**Product:** a small wheeled robot for the 500 g mini sumo class, sold assembled

**Who and why**
- Students, clubs and first-time competitors want a robot that can enter a contest as delivered. They then want to improve its program.
- It finds its opponent, pushes it off the ring and stays on the ring itself, with no one steering.

**Volume**
- 200 a year

**Class rules**
- At most 100 x 100 mm in plan at the start; height is free
- At most 500 g ready to run
- The ring is black with a white border 25 mm wide

**Performance**
- At least 0.8 m/s, unloaded, at nominal supply voltage
- At least 1.5 N of push on a clean ring
- Notices an opponent ahead or to either side from 400 mm
- Turns back at the border without falling off
- Takes a ram from a 500 g opponent at 2 m/s and fights on

**Energy**
- Rechargeable supply on board, 11.1 V nominal, to suit the chargers that clubs own
- 30 minutes of running between charges
- Charged in place; supply changed with hand tools, without opening the body

**Use**
- Started by a button or a referee's start receiver (three-way plug, 2.54 mm pitch); the receiver can also stop it
- Programmed over USB with free hobby tools
- At least 50 g left under the class limit for the owner's own weights
- Wheels come off for cleaning or replacement without opening the body

**Environment**
- Indoors, dry, with dust on the ring

## Design

**What the ring asks for**

The class box and the need for grip pull against each other. Push is limited by friction under the driven tyres, so I want mass there and little elsewhere. The ram sets the strength. Two 500 g robots closing at 2 m/s have 0.5 J to lose (½ × 0.25 kg × 2²). If they give 2.5 mm between them, the peak is 2 × 0.5 / 0.0025 = 400 N. I take that at the front edge and at the foot of the front wall. For an opponent that has ridden up and then knocks on the wall I take 105 N, and its weight is 5 N.

**Two wheels and an edge**

Four driven wheels would put all the weight on tyres. But each side must also hold a sideways sensor 31 mm long, and two 30 mm tyres plus that sensor need 91 mm before any gaps. Behind an 11 mm wedge only about 89 mm is left. So there are two wheels at the rear, and the wedge's edge is the third support. The axle lies 69 mm behind that edge, and I estimate that two thirds of the weight rests on the tyres.

A wheel outside its gearbox does not fit either. The gearbox and its bush end 35.3 mm from the middle, so a 20 mm wheel beyond them makes the robot over 110 mm wide. I let the gearbox reach into a recess in the hub. The wheels then end 46.5 mm from the middle, and the middle of each tread lies about 2 mm from the middle of the front bush, which keeps the bending of the shaft small.

**Gearing against grip**

The motors are 12 mm brushed gearmotors at 50:1, 630 rpm at 12 V, 0.03 N m steady and 0.12 N m stalled. The pieces add up to about 430 g, so the tyres carry about 288 g, or 2.8 N. At a friction coefficient of 1 each wheel slips at 1.4 N × 15 mm = 0.021 N m, or at 0.028 N m with 70 g more on the tail; both lie inside the steady rating, the second by only 7 %, so the coefficient must be measured first. At 30:1 the steady torque falls to 0.018 N m, and the motor would be overloaded before the tyre slips. At 100:1 the speed halves to 0.46 m/s. At 11.1 V the 50:1 motor turns the wheel at 583 rpm, which gives 0.92 m/s.

The hubs are free-cutting steel, turned, 23 mm across and about 43 g each. Aluminium would give 15 g and lose 0.56 N of grip over the pair. An M4 set screw bears on the shaft's flat. The tyres are silicone, cured on the hubs, 30 mm in diameter; a hole in the tread admits the key.

**A folded body**

At 200 a year I want no press tools. Base and shell are 304 stainless sheet, 1.5 mm thick, laser-cut and bent. At 1 mm an M3 thread in the base has two turns; at 1.5 mm it has three. At 2 mm the two pieces gain about 48 g and leave the owner about 20 g.

The base has one bend, the wedge, 99.5 mm wide and 20 degrees down. A 400 N ram at its edge acts 3.7 mm below the middle of the flat sheet, so the bend sees 400 × 3.7 / (99.5 × 1.5² / 6) = 40 MPa if the width shares it. Beside the battery's opening only about 36 mm of width is left, and the same moment gives 110 MPa, still under the steel's yield of about 200 MPa. A blow on one corner can put it all on one 18 mm strip, at 220 MPa, so the strips must be stiffened. The shell has three bends: front wall and two cheeks. It stands on three brass posts of 22 mm. Its wall would fold inward if hit at the foot, so two printed holders stand right behind it and pass the blow into the base through pegs.

A motor lying on the base would put the axle 5 mm up, and the body would lean about 4 degrees nose down to bring the wedge to the ring. A cradle lifts the axle to 8.5 mm, and the lean falls to 1.1 degrees.

**Keeping the axles in line**

One cradle carries both motors, so their alignment comes from one piece. It has two pegs 39 mm apart in the base. A saddle closes over each can with two M2 screws, and a hook on the saddle stops the gearbox from sliding out. Cradle, saddles, sensor holders and battery tray are PA12, printed in powder: five different shapes at 200 to 400 a year do not carry moulds, and the cradle's leaning clip would need slides as well.

**Eyes**

Three bought infrared sensors, rated to 450 mm, look forward and to both sides through windows. Two reflectance sensors look down through the base, 18 mm behind the wedge's edge. Their eyes are 5.0 mm above the ring, against a limit of 6 mm. Each holder carries a screen against light from the front wall's openings.

**Power and leads**

The pack is a three-cell lithium polymer of 450 mAh. It stands on edge; lying flat, it would take 3.5 mm from the space where its leads run behind it. The tray comes out downward on three screws. Foam pads under the deck hold the pack down.

The controller is an Arduino Nano plugged into an 85 x 46.5 mm board above the deck. Its dual bridge is rated at 2.8 A a side, against 1.1 A for a stalled motor. Both motors stalled, with the electronics, draw 2.3 A through a 3 A plug and a 3 A resettable fuse. All leads to the board rise through one opening in the deck. The power plug leans out of it in a clip, and the balance plug is parked on the tail; both come out by hand for charging.

**Assembly and service**

Cradle, motors and saddles go on the base first, then holders, sensors and posts. The shell follows with its board posts and pads, then the board, the Nano and the sensor plugs. Wheels go on from the side, since the cheeks end 1.5 mm before the tyres. The tray with its pack then goes in from below, the pack's plugs are snapped in, and the power plug is connected last.

**Check against the brief**

- Plan size: met, 99.5 x 98.3 mm in its running attitude, within 100 x 100 mm.
- Mass: met by estimate, against 500 g. The specification carries 375 g; the sum of the pieces is nearer 430 g, and I judge by that. To be weighed.
- Owner's weights: about 70 g left against 50 g, with two holes in the tail. The spare 20 g is under 5 % of an estimated mass, and the guards, stiffeners and fuse still to come will use some of it, so this isn't shown until weighed; above 450 g the hubs must lose weight.
- Speed: met by the drive's rating, 0.92 m/s unloaded at 11.1 V against 0.8 m/s. On the ring it is missed, since the cap for the border holds the robot to about 0.6 m/s on a full pack and 0.52 m/s at 11.1 V; I put staying on the ring first. The miss stays open: the eyes must move further forward, or the buyer must be asked to take less.
- Push: about 2.0 N at a coefficient of 1, after 0.8 N of drag at the wedge. To be tested. On dusty tyres at 0.6 it falls to about 0.9 N and misses, so the tyres must be wiped between matches.
- Seeing an opponent: 450 mm by rating; to be tested on dark robots.
- Border: to be tested, at a capped speed. At full speed it would miss: with (2.8 + 0.8) / 0.43 = 8.4 m/s² of braking it would need at least 50 mm to stop, and more as weight leaves the tyres. Its centre of mass passes the ring's edge about 53 mm after the eyes meet the white. That leaves nothing for delay, and the eyes find the white only when they are over it, so the program must cap the speed on the whole ring, attacks included. At 0.8 m/s a stop takes 0.8² / (2 × 8.4) = 38 mm, but on dusty tyres, at a coefficient of 0.6, braking falls to (0.6 × 2.8 + 0.8) / 0.43 = 5.8 m/s² and the stop takes 55 mm. At 0.6 m/s it takes 0.6² / (2 × 5.8) = 31 mm and leaves 22 mm, or 37 ms, for delay and shifting weight. So the program must drive the motors at no more than 57 %, which gives 0.92 × 12.6 / 11.1 × 0.57 = 0.6 m/s on a full pack, which runs fastest; the tests start there. At 11.1 V the capped motors still stall at 0.12 × 11.1 / 12 × 0.57 = 0.063 N m, well above the 0.028 N m at which the tyres slip, so the cap costs no push.
- Ram: missed by these sums; to be tested once mended. A ram on a wheel bends its shaft, so the wheels need guards. The wedge has margin unless one corner takes the blow, for which the strips beside the battery must be stiffened. The holders' outer pegs are the weak place and may be dented: 286 N on 4.7 x 1.1 mm is 55 MPa, over PA12's yield of about 48 MPa, so they need more area. The wall under 105 N is not worked out yet.
- Running time: pushing takes about 0.19 A a motor plus 0.13 A, so 0.45 Ah lasts about 50 minutes before friction losses. To be tested.
- Supply and charging: 11.1 V, charged in place; met. A pack change takes two plugs and three screws; met.
- Start, stop and USB: met, with a button, a receiver socket whose signal can disable the bridge, and the Nano's mini USB.
- Contest program: not shown; it must be written, with the speed cap, before the robot can compete as delivered.
- Wheel removal: met, one set screw each.
- Volume: 200 a year, with no press tools or injection moulds; not costed.

I accept some weak spots, but not the unguarded wheels or the unfused leads. The wedge's square edge stands 1.4 mm high, and a thinner blade can get under an opponent sooner. The wheels are unguarded and run on the gearmotors' own bushes, so a side hit there loads the shaft; a 400 N ram at the outer edge, 12 mm from the bush, gives 400 × 12 / (π × 3³ / 32) = 1800 MPa and bends it, so the wheels need a removable guard. The board stands on two front posts and overhangs them by 39 mm, so it wants a finger under it when the terminals are tightened. The pack's own leads have no fuse before the board, and the sensor cables loop openly above it.

A chafed lead could short the pack and start a fire, so safe pack leads are a need that is missed. Before release a fuse must go into the red lead right at the pack, and the balance leads, which it can't guard, need a sleeve. Spare packs need both.

Their places have still to be worked out. Behind the pack the base's opening leaves 1.9 mm as the tray goes in. The balance leads pass it lying flat in a thin sleeve, at 0.9 + 2 × 0.2 = 1.3 mm, but must then still fold into their loop between the motors. A fuse about 3 mm thick doesn't pass beside the pack. Either it sits at least 13 mm along the lead, so that it goes in above the pack, with a sleeve on the lead before it, or the opening needs a relief. That sleeve brings the red lead to 1.6 + 2 × 0.2 = 2.0 mm, which passes only if the pack is pushed forward in the tray, where it has 0.5 mm of play. The model doesn't have the fuse or the sleeve.

design.py (build123d, millimetres) builds the pieces and their assembly, and ends with product, the parts list, where each made piece names the folder of its shop programs. Its other words: bodies: what moves as one, the first standing still; joins: how the copies of a body hold; joints: a tree, each at 0 in the pose drawn; couples: gears, screws, belts and cables; rolls: how it runs on the floor; cables: drawn only; order: each copy with the way it comes from, and how far; show: about six seconds of the product at work; along: threaded on before the wire is fixed; yearly: how many are made in a year; spec: the ratings, loads, sizes and flows of such a product; drives: what moves each axis; unit: two parts of one bought reducer or screw. Part 1 of 2:

FILE: design.py
"""Two-wheel mini sumo robot of the 500 g class: folded stainless body, two gearmotors, three opponent and two edge sensors, an open controller."""

import math

from build123d import *


# Sizes stand in the body's frame: x to the right, y back from the face of the front wall, z up from the top of the base.

# Sheet
SHEET = 1.5
BEND_R = 1.5  # inside
BEND_OUT = BEND_R + SHEET
CORNER_R = 1
M3_CLEAR = 3.4
M2_CLEAR = 2.4

# Printed pieces
PRINT_PLAY = 0.2
LEAD_IN = 0.3
PEG_HOLE, PEG_PLAY, PEG_L = 5, 0.3, 1.4  # two pegs in the base locate each piece that stands on it
FINGER_T, FINGER_W, BARB = 0.8, 3, 0.35  # snap fingers round the pack's plugs

# Base and wedge
BASE_W = 99.5  # under the class limit of 100 by more than the laser strays
BASE_BACK = 45  # end of the wide part
TAIL_W = 51  # of the base's tail and the deck's tongue
TONGUE_END = 76.5
TAIL_END = 87
TAIL_R = 3
WEDGE_ROOT = -0.5
WEDGE_L = 10.5
WEDGE_ANGLE = 20
BALLAST_HOLES = [(-20, 80), (20, 80)]  # for the owner's weights, up to the class limit

# Posts
POST_AF = 4.7
POST_H = 22
POST_STUD = 4
POST_THREAD = 6
POST_X, POST_Y = 44, 5.8
REAR_POST_Y = 71
POSTS = [(-POST_X, POST_Y), (POST_X, POST_Y), (0, REAR_POST_Y)]
BOARD_POST_H = 12
BOARD_POST_X, BOARD_POST_Y = 40, 10.5
BOARD_POSTS = [(-BOARD_POST_X, BOARD_POST_Y), (BOARD_POST_X, BOARD_POST_Y)]

# Shell
SHELL_W = 98
DECK_Z = POST_H + SHEET
DECK_BACK = 50
FOLD_X = SHELL_W / 2 - BEND_OUT  # where the cheeks' bends leave the deck
FOLD_Z = DECK_Z - BEND_OUT  # where wall and cheeks run straight
WALL_W = 94
WALL_GAP = 0.5
CHEEK_GAP = 1.5
CHEEK_BACK = 42  # short of the tyre, so that a wheel slides off with the shell in place
RELIEF_W = 1.2
CHEEK_CURL = 35  # so much of a cheek's bend runs on to the front, beside the wall's
WINDOW_W, WINDOW_TOP = 32, 13.5
CRESCENT_D, CRESCENT_X, CRESCENT_Z = 10, 31.5, 10.5
HATCH_W, HATCH_FRONT, HATCH_BACK = 48.5, 11, 44
CABLE_WAY_W, CABLE_WAY_BACK = 33, 63
HATCH_R = 1.5
STUD_HOLE = 3.2
SPARE_HOLES = [(-40.5, 24), (40.5, 24), (30.3, 13), (30.3, 46.5)]

# Opponent sensors
SENSOR_L, SENSOR_DEEP, SENSOR_H = 31, 15, 14  # depth and height
SENSOR_HOLES_APART, SENSOR_HOLES_BACK = 25.4, 3.5
FILTER_W, FILTER_H, FILTER_T = 18.5, 13, 0.8
LENS_W, LENS_H = 13.5, 6.5
GLAND_X, GLAND_D, GLAND_L = 12, 5, 1
OUTLET_BACK, OUTLET_DEEP = 13, 2.4  # the front sensor's loose wires leave at its top
FRONT_SENSOR_Y = 2.5
SIDE_SENSOR_X, SIDE_SENSOR_Y = 47, 25.5
FRONT_SENSOR_BOLTS = [(s * SENSOR_HOLES_APART / 2, FRONT_SENSOR_Y + SENSOR_HOLES_BACK) for s in (-1, 1)]
SIDE_SENSOR_BOLTS = [(s * (SIDE_SENSOR_X - SENSOR_HOLES_BACK), SIDE_SENSOR_Y + t * SENSOR_HOLES_APART / 2) for s in (-1, 1) for t in (-1, 1)]

# Edge sensors, QTR-1A boards that look down through the base
EDGE_X, EDGE_Y = 25.2, 7.2
EDGE_L, EDGE_W, EDGE_T = 12.7, 7.6, 0.8
EDGE_EYE = (2.9, 3.6, 1.7)
EDGE_HOLE, EDGE_HOLE_X, EDGE_PADS_X = 2.2, 4.2, -5.1
EDGE_WINDOW = (4.2, 5.4)
EDGE_SCREWS = [(s * (EDGE_X + EDGE_HOLE_X), EDGE_Y) for s in (-1, 1)]

# Their holders also back the foot of the front wall, so that a blow there goes straight into the base
HOLDER_END, HOLDER_H, HOLDER_FLOOR, HOLDER_RIM = 41.3, 4, 1.2, 1
HOLDER_PEGS = [(19, EDGE_Y), (36.5, EDGE_Y)]
SOLDER_ROOM = (2, 0.4)
SHADE_L, SHADE_H, SHADE_GAP = 21, 16.5, 0.7  # keeps the crescents' light off the sensor

# Gearmotor, N20 frame: 12 x 10 with a 3 mm D shaft
MOTOR_W, MOTOR_H = 12, 10
GEARBOX_L, CAN_L, CAP_L = 9, 13.8, 1.2
CAN_WALL, MAGNET_T = 0.6, 1.2
PLATE_T = 1
MID_PLATE_Z = -5  # its front face
TAG_APART, TAG_L = 8, 3
BOSS_D, BOSS_H = 4, 0.8
FACE_HOLE, FACE_HOLES_APART = 1.6, 9  # M1.6, left empty
SHAFT_D, SHAFT_PLAY, SHAFT_FLAT, SHAFT_L = 3, 0.03, 2.5, 10
ROTOR_SHAFT_D = 1
GEAR_RATIO = 50
WHEEL_RPM = 630

# Motor mount
AXLE_Y, AXLE_Z = 58.5, 8.5
MOUNT_L, MOUNT_WALL, MOUNT_PLAY = 12, 2, 0.1
MOUNT_W = MOTOR_W + 2 * (MOUNT_PLAY + MOUNT_WALL)
MOUNT_X = (TAIL_W - MOUNT_L) / 2
MOUNT_TOP = 16
CRADLE_H, CRADLE_FLOOR, CRADLE_FRONT = 6, 1.2, 42  # one cradle keeps both motors in line
CRADLE_PEGS = [(-MOUNT_X, AXLE_Y), (MOUNT_X, AXLE_Y)]
SPIGOT_D, SPIGOT_H = 4.4, 1.3  # round each screw; locates the saddle
SPIGOT_SLOT_L = 5  # the saddle's pockets are long across the motor, whose can centres it that way
CLAMP_GAP = 0.3  # the screws shut it, which springs the saddle onto the can and limits its strain; drawn before tightening
EAR_APART, EAR_R, EAR_TOP = 20.6, 3.9, 11
HOOK_W, HOOK_T, HOOK_DROP, HOOK_PLAY, HOOK_ARM = 4, 1.3, 0.8, 0.3, 2  # catches the gearbox's rear plate, so that the motor cannot slide out
MOUNT_BOLTS = [(s * MOUNT_X, AXLE_Y + t * EAR_APART / 2) for s in (-1, 1) for t in (-1, 1)]
MOTOR_X = TAIL_W / 2 + GEARBOX_L  # the gearbox's front

# Wheel
TYRE_D, WHEEL_W, TYRE_EDGE = 30, 20, 0.5  # diameter
WHEEL_X = 26.5  # inner face
HUB_D, HUB_CHAMFER = 23, 0.3  # of steel, for weight on the tyres
RECESS_D, RECESS_L = 17, 9.5  # takes the gearbox
GROOVE_D, GROOVE_W, GROOVES = 21, 2, (3, 9, 18)  # anchor the tyre
SET_SCREW_D, SET_SCREW_L, SET_SCREW_PITCH, SET_SCREW_Z = 4, 8, 0.7, 14
TAP_PAST, DRILL_PAST = 0.5, 3  # beyond the hub's axis
KEY_HOLE_D = 5  # through the tread

# Battery: it stands on edge in a tray that comes out downward
BATTERY_L, BATTERY_W, BATTERY_H = 58, 15.5, 19
BATTERY_Y, BATTERY_PLAY = 27.5, 0.5
BATTERY_BACK = BATTERY_Y + BATTERY_W / 2
TRAY_WALL, TRAY_FLOOR, TRAY_RIM, TRAY_TOP, TRAY_R, TRAY_EAR_R = 1.2, 2.5, 2, 15, 2, 4.6
TRAY_L, TRAY_W = (size + 2 * (BATTERY_PLAY + TRAY_WALL) for size in (BATTERY_L, BATTERY_W))
TRAY_SCREWS = [(-20, 14), (20, 14), (0, 46)]  # before and behind the opening, so that the tray bridges it
POWER_LEAD_X, BALANCE_LEAD_X = 20, -2  # where the leads leave the pack
NOTCH_W, NOTCH_Z = 6, 2.5
PAD_X, PAD_SIZE = 27, (5, 14, 6)  # two under the deck; the pack squeezes them by a quarter

# The power plugs, a pair of the RCY type, lean out of the cable way in a clip
POWER_PLUG_AT, POWER_PLUG_LEAN = (-12.6, 43, 15), 35
POWER_PLUG_SIZE, POWER_NOSE_SIZE = (3.2, 5.6, 8), (2.6, 5, 6)
POWER_SHROUD_SIZE, POWER_PAIR_L = (4, 6.4, 11), 22
POWER_WINDOW_Z, POWER_WINDOW_SIZE = 5.9, (0.5, 3.4, 1.5)  # of the contacts' lances, where the clip's fingers catch
CLIP_L, CLIP_WALL, CLIP_SLIT = 5.5, 1, 2
CLIP_W = POWER_PLUG_SIZE[0] + PRINT_PLAY + 2 * FINGER_T
CLIP_POST_Y, CLIP_POST_W = 47.5, 3.4
PLUG_PITCH = 2.5

# The balance plug is parked on the open tail, its mouth against a guard
BALANCE_PLUG_AT, BALANCE_PLUG_SIZE = (8, 80.3, 3), (12.3, 7.6, 4)
GUARD_T = 1.5

# Main board
BOARD_W, BOARD_FRONT, BOARD_BACK, BOARD_T, BOARD_R = 85, 3.2, 49.7, 1.6, 3
BOARD_Z = DECK_Z + BOARD_POST_H
BOARD_TOP = BOARD_Z + BOARD_T
BOARD_HOLE = 3.2
BOARD_HOLES = [*BOARD_POSTS, (-BOARD_POST_X, 45.5)]
PITCH = 2.54  # of all headers, sockets and dual-in-line parts
PIN, PIN_OUT, PIN_TAIL, PIN_HOLE, LEG_HOLE = 0.64, 6, 3, 1, 0.8
PIN_GRIP = 0.04  # a socket's spring closes so far under the pin's size
BAR = 2.5
SOCKET_H = 8.5
DIP_ROWS = 3 * PITCH
NANO_AT, NANO_WAYS, NANO_ROWS = (-19.5, 14.3), 15, 6 * PITCH
NANO_L, NANO_W, NANO_T = 43.2, 17.8, 1.6
NANO_Z = BOARD_TOP + SOCKET_H + BAR
NANO_CHIP_X, NANO_CHIP = -6.1, 7
NANO_RESET_X, NANO_RESISTOR_X, NANO_LED_X, NANO_LED_PITCH = 4, 8, 11.3, 2.2
NANO_ICSP_X = 7.5 * PITCH
USB_X, USB_L, USB_W, USB_H = -23, 9.2, 7.7, 3.9  # mini USB B
BRIDGE_AT, BRIDGE_WAYS = (-22.8, 36.1), 10
BRIDGE_L, BRIDGE_W, BRIDGE_H, BRIDGE_LIFT = 24.6, 6.6, 3.5, 0.6  # DIP 20
TERMINAL_Y = 44.4
BATTERY_TERMINAL_X, MOTOR_TERMINAL_X = -2.7, (-30.1, 23.5)
BATTERY_TERMINAL = dict(pitch=5, mouth=4, back=3.6, high=10, top=(-2.2, 2.4), cage=3.8, hole=1.3, probe=0.9)
MOTOR_TERMINAL = dict(pitch=3.5, mouth=3.6, back=2.9, high=8.5, top=(-2.4, 1.9), cage=2.7, hole=1.2, probe=0)
SWITCH_AT, SWITCH_SIZE, SWITCH_LEVER, SWITCH_RUN = (6.9, 44.3), (3.7, 8.5, 3.5), 4, 2
BUTTON_AT, BUTTON_SIZE, BUTTON_TOP, BUTTON_RUN = (4.8, 9.2), (3.5, 6, 4.3), 7, 0.25  # the plunger stands above the mode switch, so that a fingertip reaches it
MODE_AT, MODE_SIZE, MODE_RUN = (15.6, 10.6), (9.4, 9.9, 5.4), 2
START_SOCKET_AT, SERIAL_SOCKET_AT = (7.6, 24.1), (32.8, 6.7)
HEADER_AT, HEADER_WAYS = (33.7, 25.8), 9
SLEEVE_D, SLEEVE_L = 2.4, 5
EDGE_SOCKET_AT, EDGE_SOCKET_SIZE = (34.5, 48.7), (12, 6, 3.7)  # JST ZH, six ways, under the board with its mouth at the rear edge
EDGE_PLUG_SIZE, EDGE_PLUG_OUT, EDGE_PITCH = (10.4, 4.5, 2.7), 1.5, 1.5

# Leads
SHEATH_D, CORE_D, WIRE_D, POWER_WIRE_D = 3, 0.9, 1.2, 1.6
EDGE_SHEATH_D, EDGE_CORE_D = 1.8, 0.6
SHRINK_AT, SHRINK_LEAN, SHRINK_PITCH = (GLAND_X, 46, 17.5), 45, 8  # two sleeves round the front sensor's wires in the cable way
SHRINK_D, SHRINK_BORE, SHRINK_L = 3.8, 2.9, 6.5

# Fasteners: across flats and height of ISO 4032 nuts, diameter and height of ISO 7045 heads
NUTS = {3: (5.5, 2.4)}
LOCK_COLLARS = {3: (5.2, 1.6)}  # diameter and height of the nylon insert's collar on ISO 10511 nuts
PAN_HEADS = {3: (5.6, 2.4), 2: (4, 1.6)}
BOARD_SCREW_HEAD = (5.2, 1.6)
SUNK_HEAD_D, TRAY_SCREW_L = 6.72, 5  # ISO 10642 M3
TAPPED = {2: MOUNT_BOLTS + EDGE_SCREWS, 3: TRAY_SCREWS}  # in the base, by thread

# The body leans forward until tyres and wedge both touch the ring.
WEDGE_EDGE_Y = WEDGE_ROOT - BEND_R * math.sin(math.radians(WEDGE_ANGLE)) - WEDGE_L * math.cos(math.radians(WEDGE_ANGLE))
WEDGE_EDGE_Z = -BEND_OUT + BEND_R * math.cos(math.radians(WEDGE_ANGLE)) - WEDGE_L * math.sin(math.radians(WEDGE_ANGLE))
LEAN = math.asin(TYRE_D / 2 / math.hypot(AXLE_Y - WEDGE_EDGE_Y, AXLE_Z - WEDGE_EDGE_Z)) - math.atan2(AXLE_Z - WEDGE_EDGE_Z, AXLE_Y - WEDGE_EDGE_Y)
BODY = Location((0, 0, TYRE_D / 2 - AXLE_Y * math.sin(LEAN) - AXLE_Z * math.cos(LEAN)), (math.degrees(LEAN), 0, 0))

UP = (Align.CENTER, Align.CENTER, Align.MIN)
DOWN = (Align.CENTER, Align.CENTER, Align.MAX)
FROM_EDGE = (Align.CENTER, Align.MIN)
FLIP = (180, 0, 0)


def row(count, pitch=PITCH):
    """Places of a row of pins about its middle."""
    return [(k - (count - 1) / 2) * pitch for k in range(count)]


def pin_field(at, across, along, pitch_x=PITCH, pitch_y=PITCH):
    return [(at[0] + x, at[1] + y) for x in row(across, pitch_x) for y in row(along, pitch_y)]


def bend_section(plane, centre, start, angle):
    """The sheet's section through a bend about centre."""
    with BuildSketch(plane) as section:
        with BuildLine():
            inside = CenterArc(centre, BEND_R, start, angle)
            outside = CenterArc(centre, BEND_OUT, start, angle)
            Line(inside @ 0, outside @ 0)
            Line(inside @ 1, outside @ 1)
        make_face()
    return section.sketch


# ---------------------------------------------------------------- body


def base_plan():
    """The flat part of the base, behind the wedge's bend, without its tapped holes."""
    with BuildSketch() as plan:
        with Locations((0, WEDGE_ROOT)):
            Rectangle(BASE_W, BASE_BACK - WEDGE_ROOT, align=FROM_EDGE)
            Rectangle(TAIL_W, TAIL_END - WEDGE_ROOT, align=FROM_EDGE)
        fillet(plan.vertices().group_by(Axis.Y)[1], CORNER_R)
        fillet(plan.vertices().group_by(Axis.Y)[-1], TAIL_R)
        with Locations(*POSTS, *FRONT_SENSOR_BOLTS, *SIDE_SENSOR_BOLTS, *BALLAST_HOLES):
            Circle(M3_CLEAR / 2, mode=Mode.SUBTRACT)
        with Locations(*CRADLE_PEGS, *[(s * x, y) for s in (-1, 1) for x, y in HOLDER_PEGS]):
            Circle(PEG_HOLE / 2, mode=Mode.SUBTRACT)
        with Locations((-EDGE_X, EDGE_Y), (EDGE_X, EDGE_Y)):
            RectangleRounded(*EDGE_WINDOW, CORNER_R, mode=Mode.SUBTRACT)
        with Locations((0, BATTERY_Y)):
            RectangleRounded(TRAY_L + 2 * PRINT_PLAY, TRAY_W + 2 * PRINT_PLAY, TRAY_R + PRINT_PLAY, mode=Mode.SUBTRACT)
    return plan.sketch


def make_base():
    plan, bend = base_plan(), bend_section(Plane.YZ, (WEDGE_ROOT, -BEND_OUT), 90, WEDGE_ANGLE)
    with BuildPart() as base:
        extrude(plan, amount=SHEET, dir=(0, 0, -1))
        extrude(bend, amount=BASE_W / 2, both=True)
        with Locations(Location((0, WEDGE_EDGE_Y, WEDGE_EDGE_Z), (WEDGE_ANGLE, 0, 0))):
            Box(BASE_W, WEDGE_L, SHEET, align=(Align.CENTER, Align.MIN, Align.MIN))  # wedge
        for d, places in TAPPED.items():
            with Locations(*places):
                Hole(d / 2, SHEET)
    return base.part


def deck_plan():
    """The deck between its bends, with the tongue, the hatch and the holes that lie clear of the bends."""
    with BuildSketch() as hatch:
        with Locations((0, HATCH_FRONT)):
            Rectangle(HATCH_W, HATCH_BACK - HATCH_FRONT, align=FROM_EDGE)
            Rectangle(CABLE_WAY_W, CABLE_WAY_BACK - HATCH_FRONT, align=FROM_EDGE)
        fillet(hatch.vertices(), HATCH_R)
    with BuildSketch() as plan:
        with Locations((0, BEND_OUT)):
            Rectangle(2 * FOLD_X, DECK_BACK - BEND_OUT, align=FROM_EDGE)
            Rectangle(TAIL_W, TONGUE_END - BEND_OUT, align=FROM_EDGE)
        fillet([v for v in plan.vertices() if v.Y > BEND_OUT + 1], CORNER_R)
        add(hatch.sketch, mode=Mode.SUBTRACT)
        with Locations(*BOARD_POSTS, POSTS[-1], *SPARE_HOLES):
            Circle(M3_CLEAR / 2, mode=Mode.SUBTRACT)
        with Locations(*[(s * FOLD_X, BEND_OUT + RELIEF_W / 2) for s in (-1, 1)]):
            Circle(RELIEF_W / 2, mode=Mode.SUBTRACT)  # ends of the corner reliefs
    return plan.sketch


def wall_face():
    """The front wall below its bend, in x and z."""
    with BuildSketch() as wall:
        with Locations((0, WALL_GAP)):
            Rectangle(WALL_W, FOLD_Z - WALL_GAP, align=FROM_EDGE)
        Rectangle(WINDOW_W, WINDOW_TOP, align=FROM_EDGE, mode=Mode.SUBTRACT)
        with Locations((-CRESCENT_X, CRESCENT_Z), (CRESCENT_X, CRESCENT_Z)):
            with GridLocations(CRESCENT_D, 0, 2, 1):
                Circle(CRESCENT_D / 2, mode=Mode.SUBTRACT)
            Circle(CRESCENT_D / 2)  # the disc between the crescents
    return wall.sketch


def cheek_face():
    """A cheek below its bend, in y and z."""
    with BuildSketch() as cheek:
        with Locations((CHEEK_BACK / 2, CHEEK_GAP)):
            Rectangle(CHEEK_BACK, FOLD_Z - CHEEK_GAP, align=FROM_EDGE)
        with Locations((SIDE_SENSOR_Y - WINDOW_W / 2, 0)):
            Rectangle(CHEEK_BACK, WINDOW_TOP, align=(Align.MIN, Align.MIN), mode=Mode.SUBTRACT)  # side sensor's window, open to the rear
        fillet([v for v in cheek.vertices() if v.Y < FOLD_Z - 1], CORNER_R)
    return cheek.sketch


def make_shell():
    deck, wall, cheek = Plane.XY.offset(POST_H) * deck_plan(), Plane.XZ * wall_face(), Plane.YZ.offset(SHELL_W / 2) * cheek_face()
    wall_bend = bend_section(Plane.YZ, (BEND_OUT, FOLD_Z), 90, 90)
    cheek_bend = bend_section(Plane.XZ.offset(-CHEEK_BACK), (FOLD_X, FOLD_Z), 0, 90)
    cheek_curl = bend_section(Plane.XZ, (FOLD_X, FOLD_Z), 0, CHEEK_CURL)
    with BuildPart() as shell:
        extrude(cheek, amount=SHEET, dir=(-1, 0, 0))
        extrude(cheek_bend, amount=CHEEK_BACK - BEND_OUT - RELIEF_W, dir=(0, -1, 0))
        extrude(cheek_curl, amount=BEND_OUT + RELIEF_W, dir=(0, 1, 0))
        mirror(about=Plane.YZ)
        extrude(deck, amount=SHEET, dir=(0, 0, 1))
        extrude(wall_bend, amount=WALL_W / 2, both=True)
        extrude(wall, amount=SHEET, dir=(0, 1, 0))
        with Locations(*[(x, y, DECK_Z) for x, y in POSTS[:2]]):
            Hole(STUD_HOLE / 2, SHEET)
    return shell.part


def hexagon_bar(across_flats, length):
    """A hexagon with turned ends, flats toward x."""
    with BuildPart() as bar:
        Cylinder(0.58 * across_flats, length, align=UP)
        chamfer(bar.edges().filter_by(GeomType.CIRCLE), 0.1 * across_flats)
        with BuildSketch():
            RegularPolygon(across_flats / 2, 6, major_radius=False, rotation=30)
        extrude(amount=length, mode=Mode.INTERSECT)
    return bar.part


def make_chassis_post():
    with BuildPart() as post:
        add(hexagon_bar(POST_AF, POST_H))
        Cylinder(1.5, POST_THREAD, align=UP, mode=Mode.SUBTRACT)
        with Locations((0, 0, POST_H)):
            Cylinder(1.5, POST_STUD, align=UP)
        chamfer(post.edges().group_by(Axis.Z)[-1], 0.3)
    return post.part


def make_board_post():
    with BuildPart() as post:
        add(hexagon_bar(POST_AF, BOARD_POST_H))
        Cylinder(1.5, BOARD_POST_H, align=UP, mode=Mode.SUBTRACT)
    return post.part


def make_nut(d):
    with BuildPart() as nut:
        add(hexagon_bar(*NUTS[d]))
        Cylinder(d / 2, NUTS[d][1], align=UP, mode=Mode.SUBTRACT)
    return nut.part


def make_lock_nut(d):
    collar_d, collar_h = LOCK_COLLARS[d]
    with BuildPart() as nut:
        add(make_nut(d))
        with Locations((0, 0, NUTS[d][1])):
            Cone(collar_d / 2, 0.85 * collar_d / 2, collar_h, align=UP)
            Cylinder(d / 2, collar_h, align=UP, mode=Mode.SUBTRACT)
    return nut.part


def make_pan_screw(d, length, head=None):
    head_d, head_h = head or PAN_HEADS[d]
    with BuildPart() as screw:
        Cylinder(head_d / 2, head_h, align=UP)
        fillet(screw.edges().group_by(Axis.Z)[-1], 0.55 * head_h)
        Cylinder(d / 2, length, align=DOWN)
        chamfer(screw.edges().group_by(Axis.Z)[0], 0.12 * d)
        with BuildPart(mode=Mode.SUBTRACT):  # cross recess
            with Locations((0, 0, head_h)):
                Box(d, 0.22 * d, 0.8 * head_h, align=DOWN)
                Box(0.22 * d, d, 0.8 * head_h, align=DOWN)
                Cone(0.2 * d, 0.55 * d, 0.8 * head_h, align=DOWN, mode=Mode.INTERSECT)
    return screw.part


def make_tray_screw():
    with BuildPart() as screw:
        Cylinder(1.5, TRAY_SCREW_L, align=DOWN)
        chamfer(screw.edges().group_by(Axis.Z)[0], 0.3)
        Cone(1.5, SUNK_HEAD_D / 2, SUNK_HEAD_D / 2 - 1.5, align=DOWN)
        with BuildSketch():
            RegularPolygon(1, 6, major_radius=False)
        extrude(amount=-1.3, mode=Mode.SUBTRACT)
    return screw.part


def peg():
    """Hangs from z = 0 into a hole of the base."""
    with BuildPart() as stub:
        Cylinder((PEG_HOLE - PEG_PLAY) / 2, PEG_L, align=DOWN)
        chamfer(stub.edges().group_by(Axis.Z)[0], LEAD_IN)
    return stub.part


def make_set_screw():
    with BuildPart() as screw:
        Cylinder(SET_SCREW_D / 2, SET_SCREW_L, align=DOWN)
        chamfer(screw.edges().group_by(Axis.Z)[0], 0.5)
        with BuildSketch():
            RegularPolygon(1, 6, major_radius=False)
        extrude(amount=-2.3, mode=Mode.SUBTRACT)
    return screw.part


# ---------------------------------------------------------------- drive


def can_section(grow=0):
    """The motor's round section with its two flats."""
    with BuildSketch() as section:
        Circle(MOTOR_W / 2 + grow)
        Rectangle(2 * MOTOR_W, MOTOR_H + 2 * min(grow, 0), mode=Mode.INTERSECT)
    return section.sketch


def mount_plan():
    with BuildSketch() as plan:
        Rectangle(MOUNT_L, MOUNT_W)
        SlotCenterToCenter(EAR_APART, 2 * EAR_R, rotation=90)
        fillet([v for v in plan.vertices() if abs(abs(v.X) - EAR_R) < 0.01 and abs(v.Y) < MOUNT_W / 2 + 0.01], CORNER_R)
        with GridLocations(0, EAR_APART, 1, 2):
            Circle(M2_CLEAR / 2, mode=Mode.SUBTRACT)
    return plan.sketch


def snap_fingers(wide, catch):
    """Two fingers that stand on z = 0 beside a plug; their barbs slope both ways, so that a hand pulls it out again."""
    inside, reach = (wide + PRINT_PLAY) / 2, BARB + PRINT_PLAY / 2
    with BuildPart() as fingers:
        with BuildSketch(Plane.XZ):
            Polygon((inside, 0), (inside + FINGER_T, 0), (inside + FINGER_T, catch + 3 * reach), (inside, catch + 3 * reach), (inside - reach, catch + reach), (inside, catch), align=None)
            mirror(about=Plane.YZ)
        extrude(amount=FINGER_W / 2, both=True)
    return fingers.part


def power_clip():
    """A stirrup round the lower end of the pack's plug, in that plug's frame; its leads go in through the slit."""
    wide, deep, _ = POWER_PLUG_SIZE
    fingers = snap_fingers(wide, POWER_WINDOW_Z)
    with BuildPart() as clip:
        with Locations((0, 0, -CLIP_WALL)):
            Box(CLIP_W, deep + 2 * (PRINT_PLAY + CLIP_WALL), CLIP_L + CLIP_WALL, align=UP)
        Box(CLIP_W, deep + 2 * PRINT_PLAY, CLIP_L, align=UP, mode=Mode.SUBTRACT)
        chamfer([e for e in clip.edges().filter_by(Axis.X).group_by(Axis.Z)[-1] if abs(e.center().Y) < deep / 2 + CLIP_WALL], LEAD_IN)
        with Locations((0, deep / 2 + PRINT_PLAY)):
            Box(CLIP_SLIT, 2 * deep, 2 * CLIP_L, align=(Align.CENTER, Align.MAX, Align.CENTER), mode=Mode.SUBTRACT)
        add(fingers)
    return clip.part


def balance_dock():
    """A seat, a guard before the plug's mouth, a stop behind it and two snap fingers; origin under the plug's middle."""
    wide, long, high = BALANCE_PLUG_SIZE
    seat = BALANCE_PLUG_AT[2]
    fingers = snap_fingers(wide, seat + high)
    with BuildPart() as dock:
        with Locations((0, 0, CRADLE_FLOOR)):
            Box(wide - 2, long + 2 * PRINT_PLAY, seat - CRADLE_FLOOR, align=UP)
        with Locations((0, (long + GUARD_T) / 2 + PRINT_PLAY)):
            Box(wide + PRINT_PLAY + 2 * FINGER_T, GUARD_T, seat + high, align=UP)
        with Locations((0, -(long + GUARD_T) / 2 - PRINT_PLAY)):
            Box(wide - 2, GUARD_T, seat + high / 4, align=UP)
        with Locations((0, FINGER_W / 2)):
            add(fingers)
    return dock.part


def make_motor_cradle():
    """The seats of both motors on one floor, which also carries the clip and the dock of the pack's plugs."""
    plan, seat = mount_plan(), Plane.YZ * Pos(AXLE_Y, AXLE_Z) * can_section(MOUNT_PLAY)
    stub, clip, dock = peg(), power_clip(), balance_dock()
    floor_end = BALANCE_PLUG_AT[1] + BALANCE_PLUG_SIZE[1] / 2 + PRINT_PLAY + GUARD_T
    with BuildPart() as cradle:
        with BuildSketch():
            with Locations(*CRADLE_PEGS):
                add(plan)
        extrude(amount=CRADLE_H)
        extrude(seat, amount=TAIL_W, both=True, mode=Mode.SUBTRACT)
        with Locations(*[(x, y, CRADLE_H) for x, y in MOUNT_BOLTS]):
            Cylinder(SPIGOT_D / 2, SPIGOT_H, align=UP)
        chamfer(cradle.edges().group_by(Axis.Z)[-1], LEAD_IN)
        with Locations(*MOUNT_BOLTS):
            Cylinder(M2_CLEAR / 2, EAR_TOP, align=UP, mode=Mode.SUBTRACT)
        with BuildSketch():
            with Locations((0, CRADLE_FRONT)):
                RectangleRounded(2 * (MOUNT_X - EAR_R + CORNER_R), floor_end - CRADLE_FRONT, CORNER_R, align=FROM_EDGE)
            with Locations(POSTS[-1], TRAY_SCREWS[-1]):
                Circle(POST_AF / 2 + 0.7, mode=Mode.SUBTRACT)
        extrude(amount=CRADLE_FLOOR)
        with Locations(*CRADLE_PEGS):
            add(stub)
        with Locations((POWER_PLUG_AT[0], CLIP_POST_Y)):
            Box(CLIP_W, CLIP_POST_W, POWER_PLUG_AT[2] + 1, align=UP)
        with Locations(Location(POWER_PLUG_AT, (-POWER_PLUG_LEAN, 0, 0))):
            Box(2 * POWER_PLUG_SIZE[0], POWER_PLUG_SIZE[1] + 2 * PRINT_PLAY, 2 * CLIP_L, mode=Mode.SUBTRACT)
            add(clip)
        with Locations(BALANCE_PLUG_AT[:2]):
            add(dock)
    return cradle.part


def make_motor_saddle():
    """The hook points to +x, toward the wheel."""
    foot, plate_top, hook_x = CRADLE_H + CLAMP_GAP, AXLE_Z + MOTOR_H / 2, MOUNT_L / 2 + PLATE_T + HOOK_PLAY
    plan, seat = Plane.XY.offset(foot) * mount_plan(), Plane.YZ * Pos(0, AXLE_Z) * can_section(MOUNT_PLAY)
    with BuildPart() as saddle:
        with Locations((0, 0, foot)):
            Box(MOUNT_L, MOUNT_W, MOUNT_TOP - foot, align=UP)
        fillet(saddle.edges().filter_by(Axis.X).group_by(Axis.Z)[-1], CORNER_R)
        extrude(plan, amount=EAR_TOP - foot)
        extrude(seat, amount=MOUNT_L, both=True, mode=Mode.SUBTRACT)
        with Locations((0, 0, AXLE_Z)):
            Box(MOUNT_L, MOTOR_W + 2 * MOUNT_PLAY, AXLE_Z, align=DOWN, mode=Mode.SUBTRACT)  # straight mouth
        with BuildSketch(Plane.XY.offset(foot)):
            with GridLocations(0, EAR_APART, 1, 2):
                SlotOverall(SPIGOT_SLOT_L, SPIGOT_D + PRINT_PLAY, rotation=90)
        extrude(amount=SPIGOT_H + PRINT_PLAY, mode=Mode.SUBTRACT)  # for the cradle's spigots
        with BuildSketch(Plane.XZ):
            with Locations((MOUNT_L / 2, plate_top + MOUNT_PLAY)):
                Rectangle(PLATE_T + HOOK_PLAY + HOOK_T, HOOK_ARM, align=(Align.MIN, Align.MIN))
            with Locations((hook_x, plate_top - HOOK_DROP)):
                Rectangle(HOOK_T, HOOK_DROP + MOUNT_PLAY, align=(Align.MIN, Align.MIN))
        extrude(amount=HOOK_W / 2, both=True)  # hook
    return saddle.part


# The gearmotor's parts share one origin, the gearbox's front, with the shaft toward +z
CAN_END = -GEARBOX_L - CAN_L
GEAR_PINS = [(3.3, -1.6), (-3.3, 1.6)]


def toothed(radius, teeth):
    with BuildSketch() as gear:
        Circle(radius - 0.3)
        with PolarLocations(radius - 0.25, teeth):
            Rectangle(0.5, 0.3)
    return gear.sketch


def make_motor_can():
    outside, inside = Plane.XY.offset(CAN_END) * can_section(), Plane.XY.offset(CAN_END) * can_section(-CAN_WALL)
    with BuildPart() as can:
        extrude(outside, amount=CAN_L)
        extrude(inside, amount=CAN_L - PLATE_T, mode=Mode.SUBTRACT)
        with BuildSketch(Plane.XY.offset(CAN_END + 3)):
            Circle(MOTOR_W / 2 - CAN_WALL)
            Circle(MOTOR_W / 2 - CAN_WALL - MAGNET_T, mode=Mode.SUBTRACT)
            Rectangle(MOTOR_W, MOTOR_H / 2, mode=Mode.INTERSECT)
        extrude(amount=CAN_L - 5)  # two magnets
        Cylinder(ROTOR_SHAFT_D / 2 + 0.02, -CAN_END, align=DOWN, mode=Mode.SUBTRACT)  # front bush
    return can.part


def make_motor_cap():
    section = Plane.XY.offset(CAN_END) * can_section()
    with BuildPart() as cap:
        extrude(section, amount=-CAP_L)
        with Locations((0, 0, CAN_END - CAP_L)):
            Cylinder(2.5, 1, align=DOWN)  # rear bush
        with Locations((0, 0, CAN_END)):
            Cylinder(ROTOR_SHAFT_D / 2 + 0.02, CAP_L + 1, align=DOWN, mode=Mode.SUBTRACT)
    return cap.part


def make_motor_tags():
    with BuildPart() as tags:
        with Locations((0, 0, CAN_END - CAP_L)):
            with GridLocations(TAG_APART, 0, 2, 1):
                Box(0.4, 1.8, TAG_L, align=DOWN)
        with Locations(Location((0, 0, CAN_END - CAP_L - TAG_L + 0.9), (0, 90, 0))):
            Cylinder(0.4, MOTOR_W, mode=Mode.SUBTRACT)  # solder eyes
    return tags.part


def make_motor_rotor():
    pinion = Plane.XY.offset(-GEARBOX_L + PLATE_T + 0.2) * toothed(1, 10)
    with BuildPart() as rotor:
        with BuildSketch(Plane.XY.offset(CAN_END + 4)):
            Circle(MOTOR_W / 2 - CAN_WALL - MAGNET_T - 0.2)
            with PolarLocations(MOTOR_W / 4, 3):
                Rectangle(3, 1, mode=Mode.SUBTRACT)
        extrude(amount=CAN_L - 7)  # three wound poles
        with Locations((0, 0, CAN_END + 0.2)):
            Cylinder(1.2, 3.8, align=UP)  # commutator
        with Locations((0, 0, CAN_END - CAP_L - 1)):
            Cylinder(ROTOR_SHAFT_D / 2, CAN_L + CAP_L + PLATE_T + 2, align=UP)
        extrude(pinion, amount=1.5)
    return rotor.part


def make_gearbox_frame():
    with BuildPart() as frame:
        with Locations((0, 0, 0), (0, 0, MID_PLATE_Z), (0, 0, PLATE_T - GEARBOX_L)):
            Box(MOTOR_W, MOTOR_H, PLATE_T, align=DOWN)
        fillet(frame.edges().filter_by(Axis.Z), 0.5)
        with Locations(*[(s * (MOTOR_W / 2 - 1.2), s * (MOTOR_H / 2 - 1.2)) for s in (-1, 1)]):
            Cylinder(1, GEARBOX_L, align=DOWN)  # pillars
        Cylinder(BOSS_D / 2, BOSS_H, align=UP)  # front bush
        with GridLocations(FACE_HOLES_APART, 0, 2, 1):
            Cylinder(FACE_HOLE / 2, PLATE_T, align=DOWN, mode=Mode.SUBTRACT)
        Cylinder(SHAFT_D / 2, 2 * GEARBOX_L, mode=Mode.SUBTRACT)
        with Locations(*GEAR_PINS):
            Cylinder(0.5, GEARBOX_L, align=DOWN, mode=Mode.SUBTRACT)
    return frame.part


def make_gearbox_gears():
    """The compound gears on their two pins"""
    stages = [(0, -7.6, 2.6, 30, 1), (0, -4.8, 2, 22, 0.8), (1, -4.8, 2, 22, 0.8), (1, -4, 1, 10, 2.6)]  # pin, z, radius, teeth, width
    wheels = [(Pos(*GEAR_PINS[pin], z) * toothed(radius, teeth), width) for pin, z, radius, teeth, width in stages]
    with BuildPart() as gears:
        with Locations(*GEAR_PINS):
            Cylinder(0.5, GEARBOX_L, align=DOWN)
        for wheel, width in wheels:
            extrude(wheel, amount=width)
    return gears.part


def make_output_shaft():
    gear = Plane.XY.offset(-PLATE_T - 0.1) * toothed(2.6, 30)
    with BuildPart() as shaft:
        with Locations((0, 0, SHAFT_L)):
            Cylinder((SHAFT_D - SHAFT_PLAY) / 2, SHAFT_L - MID_PLATE_Z + PLATE_T, align=DOWN)
        chamfer(shaft.edges().group_by(Axis.Z)[-1], 0.3)
        with Locations((SHAFT_FLAT, 0, 1)):
            Box(SHAFT_D, SHAFT_D, SHAFT_L, align=UP, mode=Mode.SUBTRACT)  # flat
        extrude(gear, amount=-1.8)
    return shaft.part


def make_hub():
    """Axis along z from the inner face; the set screw comes in from +x."""
    tap_drill = (SET_SCREW_D - SET_SCREW_PITCH) / 2
    with BuildPart() as hub:
        with BuildSketch(Plane.XZ) as section:
            Polygon((RECESS_D / 2, 0), (HUB_D / 2, 0), (HUB_D / 2, WHEEL_W), (SHAFT_D / 2, WHEEL_W), (SHAFT_D / 2, RECESS_L), (RECESS_D / 2, RECESS_L), align=None)
            chamfer([v for v in section.vertices() if v.X < HUB_D / 2 - 1 and (v.X < SHAFT_D or v.Y < 1)], HUB_CHAMFER)
            with Locations(*[(HUB_D / 2, z) for z in GROOVES]):
                Rectangle(HUB_D - GROOVE_D, GROOVE_W, mode=Mode.SUBTRACT)
        revolve(axis=Axis.Z)
        with Locations(Plane.YZ.offset(-TAP_PAST) * Location((0, SET_SCREW_Z))):
            Cylinder(SET_SCREW_D / 2, HUB_D, align=UP, mode=Mode.SUBTRACT)
        with Locations(Plane.YZ.offset(-DRILL_PAST) * Location((0, SET_SCREW_Z))):
            Cylinder(tap_drill, DRILL_PAST, align=UP, mode=Mode.SUBTRACT)
            Cone(0, tap_drill, 0.6 * tap_drill, align=DOWN, mode=Mode.SUBTRACT)
    return hub.part


def make_tyre():
    with BuildPart() as tyre:
        with BuildSketch(Plane.XZ) as section:
            with Locations((HUB_D / 2, 0)):
                Rectangle((TYRE_D - HUB_D) / 2, WHEEL_W, align=(Align.MIN, Align.MIN))
            fillet(section.vertices().group_by(Axis.X)[-1], TYRE_EDGE)
            with Locations(*[(HUB_D / 2, z) for z in GROOVES]):
                Rectangle(HUB_D - GROOVE_D, GROOVE_W)
        revolve(axis=Axis.Z)
        with Locations(Plane.YZ * Location((0, SET_SCREW_Z))):
            Cylinder(KEY_HOLE_D / 2, TYRE_D, align=UP, mode=Mode.SUBTRACT)
    return tyre.part


# ---------------------------------------------------------------- sensors and battery


def sensor_block():
    """Origin in the middle of the face, which looks toward -y."""
    with BuildPart() as block:
        Box(SENSOR_L, SENSOR_DEEP, SENSOR_H, align=(Align.CENTER, Align.MIN, Align.CENTER))
        fillet(block.edges().filter_by(Axis.Z).group_by(Axis.Y)[0], 2)
        Box(FILTER_W, 2 * FILTER_T, FILTER_H, mode=Mode.SUBTRACT)
        with Locations((0, SENSOR_HOLES_BACK)):
            with GridLocations(SENSOR_HOLES_APART, 0, 2, 1):
                Cylinder(STUD_HOLE / 2, SENSOR_H, mode=Mode.SUBTRACT)
    return block.part


def make_sensor_housing():
    block = sensor_block()
    with BuildPart() as housing:
        add(block)
        with Locations(Location((GLAND_X, SENSOR_DEEP, 0), (-90, 0, 0))):
            Cylinder(GLAND_D / 2, GLAND_L, align=UP)
    return housing.part


def make_front_sensor_housing():
    block = sensor_block()
    with BuildPart() as housing:
        add(block)
        with Locations((GLAND_X, OUTLET_BACK, SENSOR_H / 2)):
            Box(GLAND_D, OUTLET_DEEP, GLAND_L, align=UP)
    return housing.part


def make_sensor_filter():
    with BuildPart() as window:
        Box(FILTER_W, FILTER_T, FILTER_H, align=(Align.CENTER, Align.MIN, Align.CENTER))
        with BuildSketch(Plane.XZ):
            SlotOverall(LENS_W, LENS_H)
        extrude(amount=-0.4, taper=45, mode=Mode.SUBTRACT)  # lens
    return window.part


def make_edge_sensor():
    """Origin in the middle of the board's underside."""
    with BuildPart() as sensor:
        Box(EDGE_L, EDGE_W, EDGE_T, align=UP)
        Box(*EDGE_EYE, align=DOWN)  # QRE1113
        with Locations((EDGE_HOLE_X, 0)):
            Cylinder(EDGE_HOLE / 2, EDGE_T, align=UP, mode=Mode.SUBTRACT)
        with Locations(*[(EDGE_PADS_X, y, EDGE_T) for y in row(3)]):
            Cone(0.85, 0.4, 0.6, align=UP)  # solder
    return sensor.part


def make_right_sensor_holder():
    inner, stub = WINDOW_W / 2, peg()
    pocket_l, pocket_w = EDGE_L + 2 * PRINT_PLAY, EDGE_W + 2 * PRINT_PLAY
    with BuildPart() as holder:
        with BuildSketch():
            with Locations((inner, SHEET)):
                Rectangle(HOLDER_END - inner, SIDE_SENSOR_Y - SENSOR_L / 2 - PRINT_PLAY - SHEET, align=(Align.MIN, Align.MIN))
                Rectangle(EDGE_X + pocket_l / 2 - inner, EDGE_Y + pocket_w / 2 + HOLDER_RIM - SHEET, align=(Align.MIN, Align.MIN))
        extrude(amount=HOLDER_H)
        chamfer(holder.edges().group_by(Axis.Z)[-1].sort_by(Axis.Y)[0], SHADE_GAP)  # leads the wall's foot in
        with Locations((HOLDER_END, SHEET + SHADE_GAP)):
            Box(SHADE_L, HOLDER_RIM, SHADE_H, align=(Align.MAX, Align.MIN, Align.MIN))
        with Locations((EDGE_X, EDGE_Y, HOLDER_FLOOR)):
            Box(pocket_l, pocket_w, HOLDER_H, align=UP, mode=Mode.SUBTRACT)
            Box(*EDGE_WINDOW, HOLDER_FLOOR, align=DOWN, mode=Mode.SUBTRACT)
            with Locations((EDGE_HOLE_X, 0)):
                Cylinder(M2_CLEAR / 2, HOLDER_FLOOR, align=DOWN, mode=Mode.SUBTRACT)
            with Locations((EDGE_PADS_X, 0)):
                Box(SOLDER_ROOM[0], EDGE_W, SOLDER_ROOM[1], align=DOWN, mode=Mode.SUBTRACT)
        with Locations(*HOLDER_PEGS):
            add(stub)
    return holder.part


def make_left_sensor_holder():
    right = make_right_sensor_holder()
    with BuildPart() as holder:
        mirror(right, about=Plane.YZ)
    return holder.part


def make_shrink_sleeve():
    with BuildPart() as sleeve:
        Cylinder(SHRINK_D / 2, SHRINK_L, align=UP)
        Cylinder(SHRINK_BORE / 2, SHRINK_L, align=UP, mode=Mode.SUBTRACT)
    return sleeve.part


def make_battery_tray():
    """Origin under the pack's middle, on the face that bears against the base."""
    screws = [(x, y - BATTERY_Y) for x, y in TRAY_SCREWS]
    with BuildPart() as tray:
        with BuildSketch():
            RectangleRounded(TRAY_L + 2 * TRAY_RIM, TRAY_W + 2 * TRAY_RIM, TRAY_R + TRAY_RIM)
            for x, y in screws:
                SlotCenterPoint((x, y / 2), (x, y), 2 * TRAY_EAR_R)
        extrude(amount=-TRAY_FLOOR)
        chamfer(tray.edges().group_by(Axis.Z)[0], 2 * LEAD_IN)
        with BuildSketch():
            RectangleRounded(TRAY_L, TRAY_W, TRAY_R)
        extrude(amount=TRAY_TOP + SHEET)
        chamfer(tray.edges().group_by(Axis.Z)[-1], LEAD_IN)
        with BuildSketch():
            RectangleRounded(TRAY_L - 2 * TRAY_WALL, TRAY_W - 2 * TRAY_WALL, TRAY_R - TRAY_WALL)
        extrude(amount=TRAY_TOP + SHEET, mode=Mode.SUBTRACT)
        with Locations(*[(x, TRAY_W / 2, NOTCH_Z + SHEET) for x in (POWER_LEAD_X, BALANCE_LEAD_X)]):
            Box(NOTCH_W, 3 * TRAY_WALL, TRAY_TOP, align=UP, mode=Mode.SUBTRACT)  # for the pack's leads
        with Locations(*[Location((x, y, -TRAY_FLOOR), FLIP) for x, y in screws]):
            CounterSinkHole(M3_CLEAR / 2, SUNK_HEAD_D / 2, TRAY_FLOOR, 90)
    return tray.part


def make_battery():
    with BuildPart() as pack:
        Box(BATTERY_L, BATTERY_W, BATTERY_H, align=UP)
        fillet(pack.edges(), 1.5)
    return pack.part


def make_battery_pad():
    with BuildPart() as pad:
        Box(*PAD_SIZE, align=DOWN)
    return pad.part


def make_power_plug():
    """The pack's half of the RCY pair, nose toward +z."""
    with BuildPart() as plug:
        Box(*POWER_PLUG_SIZE, align=UP)
        with Locations((0, 0, POWER_PLUG_SIZE[2])):
            Box(*POWER_NOSE_SIZE, align=UP)
        chamfer(plug.edges().group_by(Axis.Z)[-1], LEAD_IN)
        with Locations((0, 0, POWER_WINDOW_Z)):
            with GridLocations(POWER_PLUG_SIZE[0] - POWER_WINDOW_SIZE[0], 0, 2, 1):
                Box(*POWER_WINDOW_SIZE, align=UP, mode=Mode.SUBTRACT)
    return plug.part


def make_power_socket():
    wide, deep, mouth = POWER_PLUG_SIZE
    with BuildPart() as socket:
        with Locations((0, 0, mouth)):
            Box(wide, deep, POWER_PAIR_L - mouth, align=UP)
            Box(*POWER_SHROUD_SIZE, align=UP)
            Box(POWER_NOSE_SIZE[0] - PIN_GRIP, *POWER_NOSE_SIZE[1:], align=UP, mode=Mode.SUBTRACT)
        with Locations((-POWER_SHROUD_SIZE[0] / 2, 0, mouth + POWER_NOSE_SIZE[2] + 2)):
            Box(0.6, 2, 3, mode=Mode.SUBTRACT)  # latch window
    return socket.part


def make_balance_plug():
    """Four poles of the XH type."""
    wide, long, high = BALANCE_PLUG_SIZE
    with BuildPart() as plug:
        Box(wide, long, high, align=UP)
        with Locations((0, long / 2, high / 2)):
            with GridLocations(PLUG_PITCH, 0, 4, 1):
                Box(1, long, 1, mode=Mode.SUBTRACT)
        with Locations((0, 0, high)):
            with GridLocations(3 * PLUG_PITCH, 0, 2, 1):
                Box(0.8, long, 0.6, align=UP)  # keys
    return plug.part


# ---------------------------------------------------------------- main board and what stands on it


def board_drills():
    """The plated holes, by drill."""
    return {
        PIN_HOLE: pin_field(NANO_AT, NANO_WAYS, 2, pitch_y=NANO_ROWS) + pin_field(HEADER_AT, 3, HEADER_WAYS) + pin_field(START_SOCKET_AT, 1, 3) + pin_field(SERIAL_SOCKET_AT, 4, 1),
        LEG_HOLE: pin_field(BRIDGE_AT, BRIDGE_WAYS, 2, pitch_y=DIP_ROWS) + pin_field(MODE_AT, 3, 2, pitch_y=DIP_ROWS) + pin_field(SWITCH_AT, 1, 3),
        BATTERY_TERMINAL["hole"]: pin_field((BATTERY_TERMINAL_X, TERMINAL_Y), 2, 1, BATTERY_TERMINAL["pitch"]),
        MOTOR_TERMINAL["hole"]: [p for x in MOTOR_TERMINAL_X for p in pin_field((x, TERMINAL_Y), 2, 1, MOTOR_TERMINAL["pitch"])],
    }


def make_main_board():
    with BuildPart() as board:
        with BuildSketch():
            with Locations((0, BOARD_FRONT)):
                RectangleRounded(BOARD_W, BOARD_BACK - BOARD_FRONT, BOARD_R, align=FROM_EDGE)
        extrude(amount=BOARD_T)
        for d, places in [(BOARD_HOLE, BOARD_HOLES), *board_drills().items()]:
            with Locations(*places):
                Cylinder(d / 2, BOARD_T, align=UP, mode=Mode.SUBTRACT)
    return board.part


def make_socket_strip(ways):
    with BuildPart() as strip:
        Box(ways * PITCH, BAR, SOCKET_H, align=UP)
        with Locations((0, 0, SOCKET_H)):
            with GridLocations(PITCH, 0, ways, 1):
                Box(PIN, PIN - PIN_GRIP, PIN_OUT + 0.5, align=DOWN, mode=Mode.SUBTRACT)
        with BuildSketch(Plane.XY.offset(SOCKET_H)):
            with GridLocations(PITCH, 0, ways, 1):
                Rectangle(1.5, 1.5)
        extrude(amount=-0.5, taper=45, mode=Mode.SUBTRACT)  # lead-in
        add(make_socket_tails(ways), mode=Mode.SUBTRACT)
    return strip.part


def make_socket_tails(ways):
    with BuildPart() as tails:
        with GridLocations(PITCH, 0, ways, 1):
            Box(0.6, 0.4, PIN_TAIL, align=DOWN)
            Box(1.4, 0.4, SOCKET_H - PIN_OUT - 0.5, align=UP)  # root of the spring
    return tails.part


def make_edge_socket():
    """Hangs under the board; origin on the board at its mouth, which faces +y."""
    wide, deep, high = EDGE_PLUG_SIZE
    with BuildPart() as socket:
        Box(*EDGE_SOCKET_SIZE, align=(Align.CENTER, Align.MAX, Align.MAX))
        with Locations((0, 0, -EDGE_SOCKET_SIZE[2] / 2)):
            Box(wide, deep - EDGE_PLUG_OUT, high - PIN_GRIP, align=(Align.CENTER, Align.MAX, Align.CENTER), mode=Mode.SUBTRACT)
        with Locations((0, -EDGE_SOCKET_SIZE[1])):
            with GridLocations(EDGE_PITCH, 0, 6, 1):
                Box(0.5, 1.4, 0.5, align=DOWN)  # solder feet
    return socket.part


def make_edge_plug():
    """Origin in the middle of the face that the wires leave."""
    with BuildPart() as plug:
        Box(*EDGE_PLUG_SIZE, align=(Align.CENTER, Align.MAX, Align.CENTER))
        chamfer(plug.edges().group_by(Axis.Y)[0], LEAD_IN)
        Box(EDGE_PLUG_SIZE[0] + 1.2, 1, EDGE_PLUG_SIZE[2], align=(Align.CENTER, Align.MAX, Align.CENTER))  # grip
    return plug.part


def make_plug_sleeves():
    with BuildPart() as sleeves:
        with GridLocations(PITCH, 0, 3, 1):
            Cylinder(SLEEVE_D / 2, SLEEVE_L, align=DOWN)
        chamfer(sleeves.edges().group_by(Axis.Z)[0], 0.3)
        with GridLocations(PITCH, 0, 3, 1):
            Cylinder(WIRE_D / 2 + 0.05, SLEEVE_L, align=DOWN, mode=Mode.SUBTRACT)
    return sleeves.part


def make_header_bar(ways=HEADER_WAYS):
    with BuildPart() as bar:
        with BuildSketch():
            Rectangle(ways * PITCH, BAR)
            with GridLocations(PITCH, BAR, ways + 1, 2):
                Rectangle(0.4, 0.4, rotation=45, mode=Mode.SUBTRACT)  # where the strip snaps
            with GridLocations(PITCH, 0, ways, 1):
                Rectangle(PIN, PIN, mode=Mode.SUBTRACT)
        extrude(amount=BAR)
    return bar.part


def make_header_pins(ways=HEADER_WAYS):
    with BuildPart() as pins:
        with Locations((0, 0, -PIN_TAIL)):
            with GridLocations(PITCH, 0, ways, 1):
                Box(PIN, PIN, PIN_TAIL + BAR + PIN_OUT, align=UP)
    return pins.part

# The Nano's parts share one origin, the middle of its board's underside.
NANO_PINS = pin_field((0, 0), NANO_WAYS, 2, pitch_y=NANO_ROWS)
ICSP_PINS = pin_field((NANO_ICSP_X, 0), 2, 3)
NANO_CHIP_AT = Location((NANO_CHIP_X, 0, NANO_T), (0, 0, 45))


def make_nano_board():
    with BuildPart() as board:
        Box(NANO_L, NANO_W, NANO_T, align=UP)
        with GridLocations((NANO_WAYS + 1) * PITCH, NANO_ROWS, 2, 2):
            Cylinder(0.9, NANO_T, align=UP, mode=Mode.SUBTRACT)
        with Locations(*NANO_PINS, *ICSP_PINS):
            Cylinder(PIN_HOLE / 2, NANO_T, align=UP, mode=Mode.SUBTRACT)
    return board.part


def make_nano_packages():
    long_bar, short_bar = make_header_bar(NANO_WAYS), make_header_bar(3)
    with BuildPart() as packages:
        with Locations(*[(0, y, -BAR) for y in row(2, NANO_ROWS)]):
            add(long_bar)
        with Locations(*[Location((NANO_ICSP_X + x, 0, NANO_T), (0, 0, 90)) for x in row(2)]):
            add(short_bar)
        with Locations(NANO_CHIP_AT):
            Box(NANO_CHIP, NANO_CHIP, 1.2, align=UP)  # ATmega328P
        with Locations(*[(NANO_RESISTOR_X, y, NANO_T) for y in row(4, NANO_LED_PITCH)]):
            Box(1.8, 1.1, 0.5, align=UP)
        with Locations((-9, 0)):
            Box(10, 4, 1.6, align=DOWN)  # USB bridge
        with Locations((11, 0)):
            Box(3.5, 6.5, 1.6, align=DOWN)  # regulator
    return packages.part


def make_nano_pins():
    with BuildPart() as pins:
        with Locations(*[(x, y, NANO_T) for x, y in NANO_PINS]):
            Box(PIN, PIN, NANO_T + BAR + PIN_OUT, align=DOWN)
            Cone(0.85, 0.3, 1, align=UP)  # solder
        with Locations(*[(x, y, NANO_T - PIN_TAIL) for x, y in ICSP_PINS]):
            Box(PIN, PIN, PIN_TAIL + BAR + PIN_OUT, align=UP)
        with Locations(NANO_CHIP_AT):
            with PolarLocations(NANO_CHIP / 2 + 0.5, 4):
                with GridLocations(0, 0.8, 1, 8):
                    Box(1, 0.4, 0.6, align=UP)  # the chip's legs
        with Locations(Location((-1.8, 4, NANO_T), (0, 0, -45))):
            Box(3.2, 1.3, 0.9, align=UP)  # resonator
    return pins.part


def make_nano_usb():
    with BuildPart() as usb:
        with Locations((USB_X + USB_L / 2, 0, NANO_T)):
            Box(USB_L, USB_W, USB_H, align=UP)
        fillet(usb.edges().filter_by(Axis.X), 0.5)
        with BuildSketch(Plane.YZ.offset(USB_X)):
            with Locations((0, NANO_T + USB_H / 2)):
                Trapezoid(6.9, 3.1, 80, rotation=180)
                Rectangle(4.8, 1, mode=Mode.SUBTRACT)  # tongue
        extrude(amount=6.5, mode=Mode.SUBTRACT)
        with BuildSketch(Plane.XY.offset(NANO_T + USB_H)):  # spring slots
            with Locations((USB_X + 3.6, 0)):
                Rectangle(4.2, 2.4)
            with Locations((USB_X + 3.1, 0)):
                Rectangle(4, 1.2, mode=Mode.SUBTRACT)
            with Locations((USB_X + 2.2, -2.6), (USB_X + 2.2, 2.6)):
                Rectangle(2.4, 0.6)
        extrude(amount=-0.6, mode=Mode.SUBTRACT)
    return usb.part


def make_nano_lamps():
    with BuildPart() as lamps:
        with Locations((NANO_RESET_X, 0, NANO_T)):
            Box(3.6, 6, 1.7, align=UP)  # reset button
            Box(1.5, 2.8, 2.4, align=UP)
        with Locations(*[(NANO_LED_X, y, NANO_T) for y in row(4, NANO_LED_PITCH)]):
            Box(2, 1.25, 0.8, align=UP)
    return lamps.part


def make_bridge_body():
    with BuildPart() as body:
        with Locations((0, 0, BRIDGE_LIFT)):
            Box(BRIDGE_L, BRIDGE_W, BRIDGE_H, align=UP)
        chamfer(body.edges().group_by(Axis.Z)[-1], 0.3)
        with Locations((-BRIDGE_L / 2, 0, BRIDGE_LIFT + BRIDGE_H)):
            Cylinder(1, 1.2, mode=Mode.SUBTRACT)  # marks pin 1
    return body.part


def make_bridge_legs():
    shoulder = BRIDGE_LIFT + BRIDGE_H / 2
    with BuildPart() as legs:
        with GridLocations(PITCH, DIP_ROWS, BRIDGE_WAYS, 2):
            Box(0.5, 0.3, PIN_TAIL, align=DOWN)
            Box(1.3, 0.3, shoulder, align=UP)
        with Locations((0, 0, shoulder)):
            with GridLocations(PITCH, (DIP_ROWS + BRIDGE_W) / 2, BRIDGE_WAYS, 2):
                Box(1.3, (DIP_ROWS - BRIDGE_W) / 2, 0.3, align=DOWN)
    return legs.part


CAGE_Z = 1.2  # a terminal's clamp stands so high in its housing


def wire_height(size):
    return CAGE_Z + 0.6 * size["cage"]


def make_terminal_housing(size):
    """Two poles along x; the wires come in from +y."""
    cage, high, waist = size["cage"], size["high"], 0.65 * size["high"]
    with BuildPart() as housing:
        with BuildSketch(Plane.YZ):
            Polygon((-size["back"], 0), (size["mouth"], 0), (size["mouth"], waist), (size["top"][1], high), (size["top"][0], high), (-size["back"], waist), align=None)
        extrude(amount=size["pitch"], both=True)
        with GridLocations(size["pitch"], 0, 2, 1):
            with Locations((0, -cage / 2, CAGE_Z)):
                Box(cage, 3 * cage, 1.3 * cage, align=(Align.CENTER, Align.MIN, Align.MIN), mode=Mode.SUBTRACT)
            with Locations((0, 0, CAGE_Z)):
                Cylinder(0.46 * cage, high, align=UP, mode=Mode.SUBTRACT)
            Cylinder(0.5, CAGE_Z, align=UP, mode=Mode.SUBTRACT)
            if size["probe"]:
                with Locations((0, -size["back"], waist)):
                    Box(size["probe"], size["back"], 2 * size["probe"], align=(Align.CENTER, Align.MIN, Align.MIN), mode=Mode.SUBTRACT)  # opening for a test probe
    return housing.part


def make_terminal_clamps(size):
    """Both clamps with their pins and screws."""
    cage, head_top = size["cage"], size["high"] - 1.6
    with BuildPart() as clamps:
        with GridLocations(size["pitch"], 0, 2, 1):
            with Locations((0, 0, CAGE_Z)):
                Box(cage, cage, 1.3 * cage, align=UP)
                Cylinder(0.44 * cage, head_top - CAGE_Z, align=UP)
                Cylinder(0.5, CAGE_Z + PIN_TAIL + 0.5, align=DOWN)
            with Locations((0, 0, wire_height(size))):
                Box(0.65 * cage, cage, 0.65 * cage, mode=Mode.SUBTRACT)
            with Locations((0, 0, head_top)):
                Box(cage, 0.5, 1.2, mode=Mode.SUBTRACT)
    return clamps.part


def make_switch_body():
    wide, long, high = SWITCH_SIZE
    with BuildPart() as body:
        Box(wide, long, high, align=UP)
        with Locations((0, 0, high)):
            Box(1.7, 2.2 + SWITCH_RUN, 2, mode=Mode.SUBTRACT)
        with GridLocations(0, PITCH, 1, 3):
            Box(0.4, 0.6, PIN_TAIL, align=DOWN)
    return body.part


def make_switch_lever():
    with BuildPart() as lever:
        with Locations((0, SWITCH_RUN / 2, SWITCH_SIZE[2] - 0.95)):
            Box(1.5, 2, SWITCH_LEVER + 0.95, align=UP)
    return lever.part


def make_button_body():
    wide, long, high = BUTTON_SIZE
    with BuildPart() as body:
        Box(wide, long, high, align=UP)
        Box(0.8, long + 2, 0.3, align=UP)  # solder feet
        with Locations((0, 0, high)):
            Box(1.6, 3.1, 1 + BUTTON_RUN, align=DOWN, mode=Mode.SUBTRACT)
    return body.part
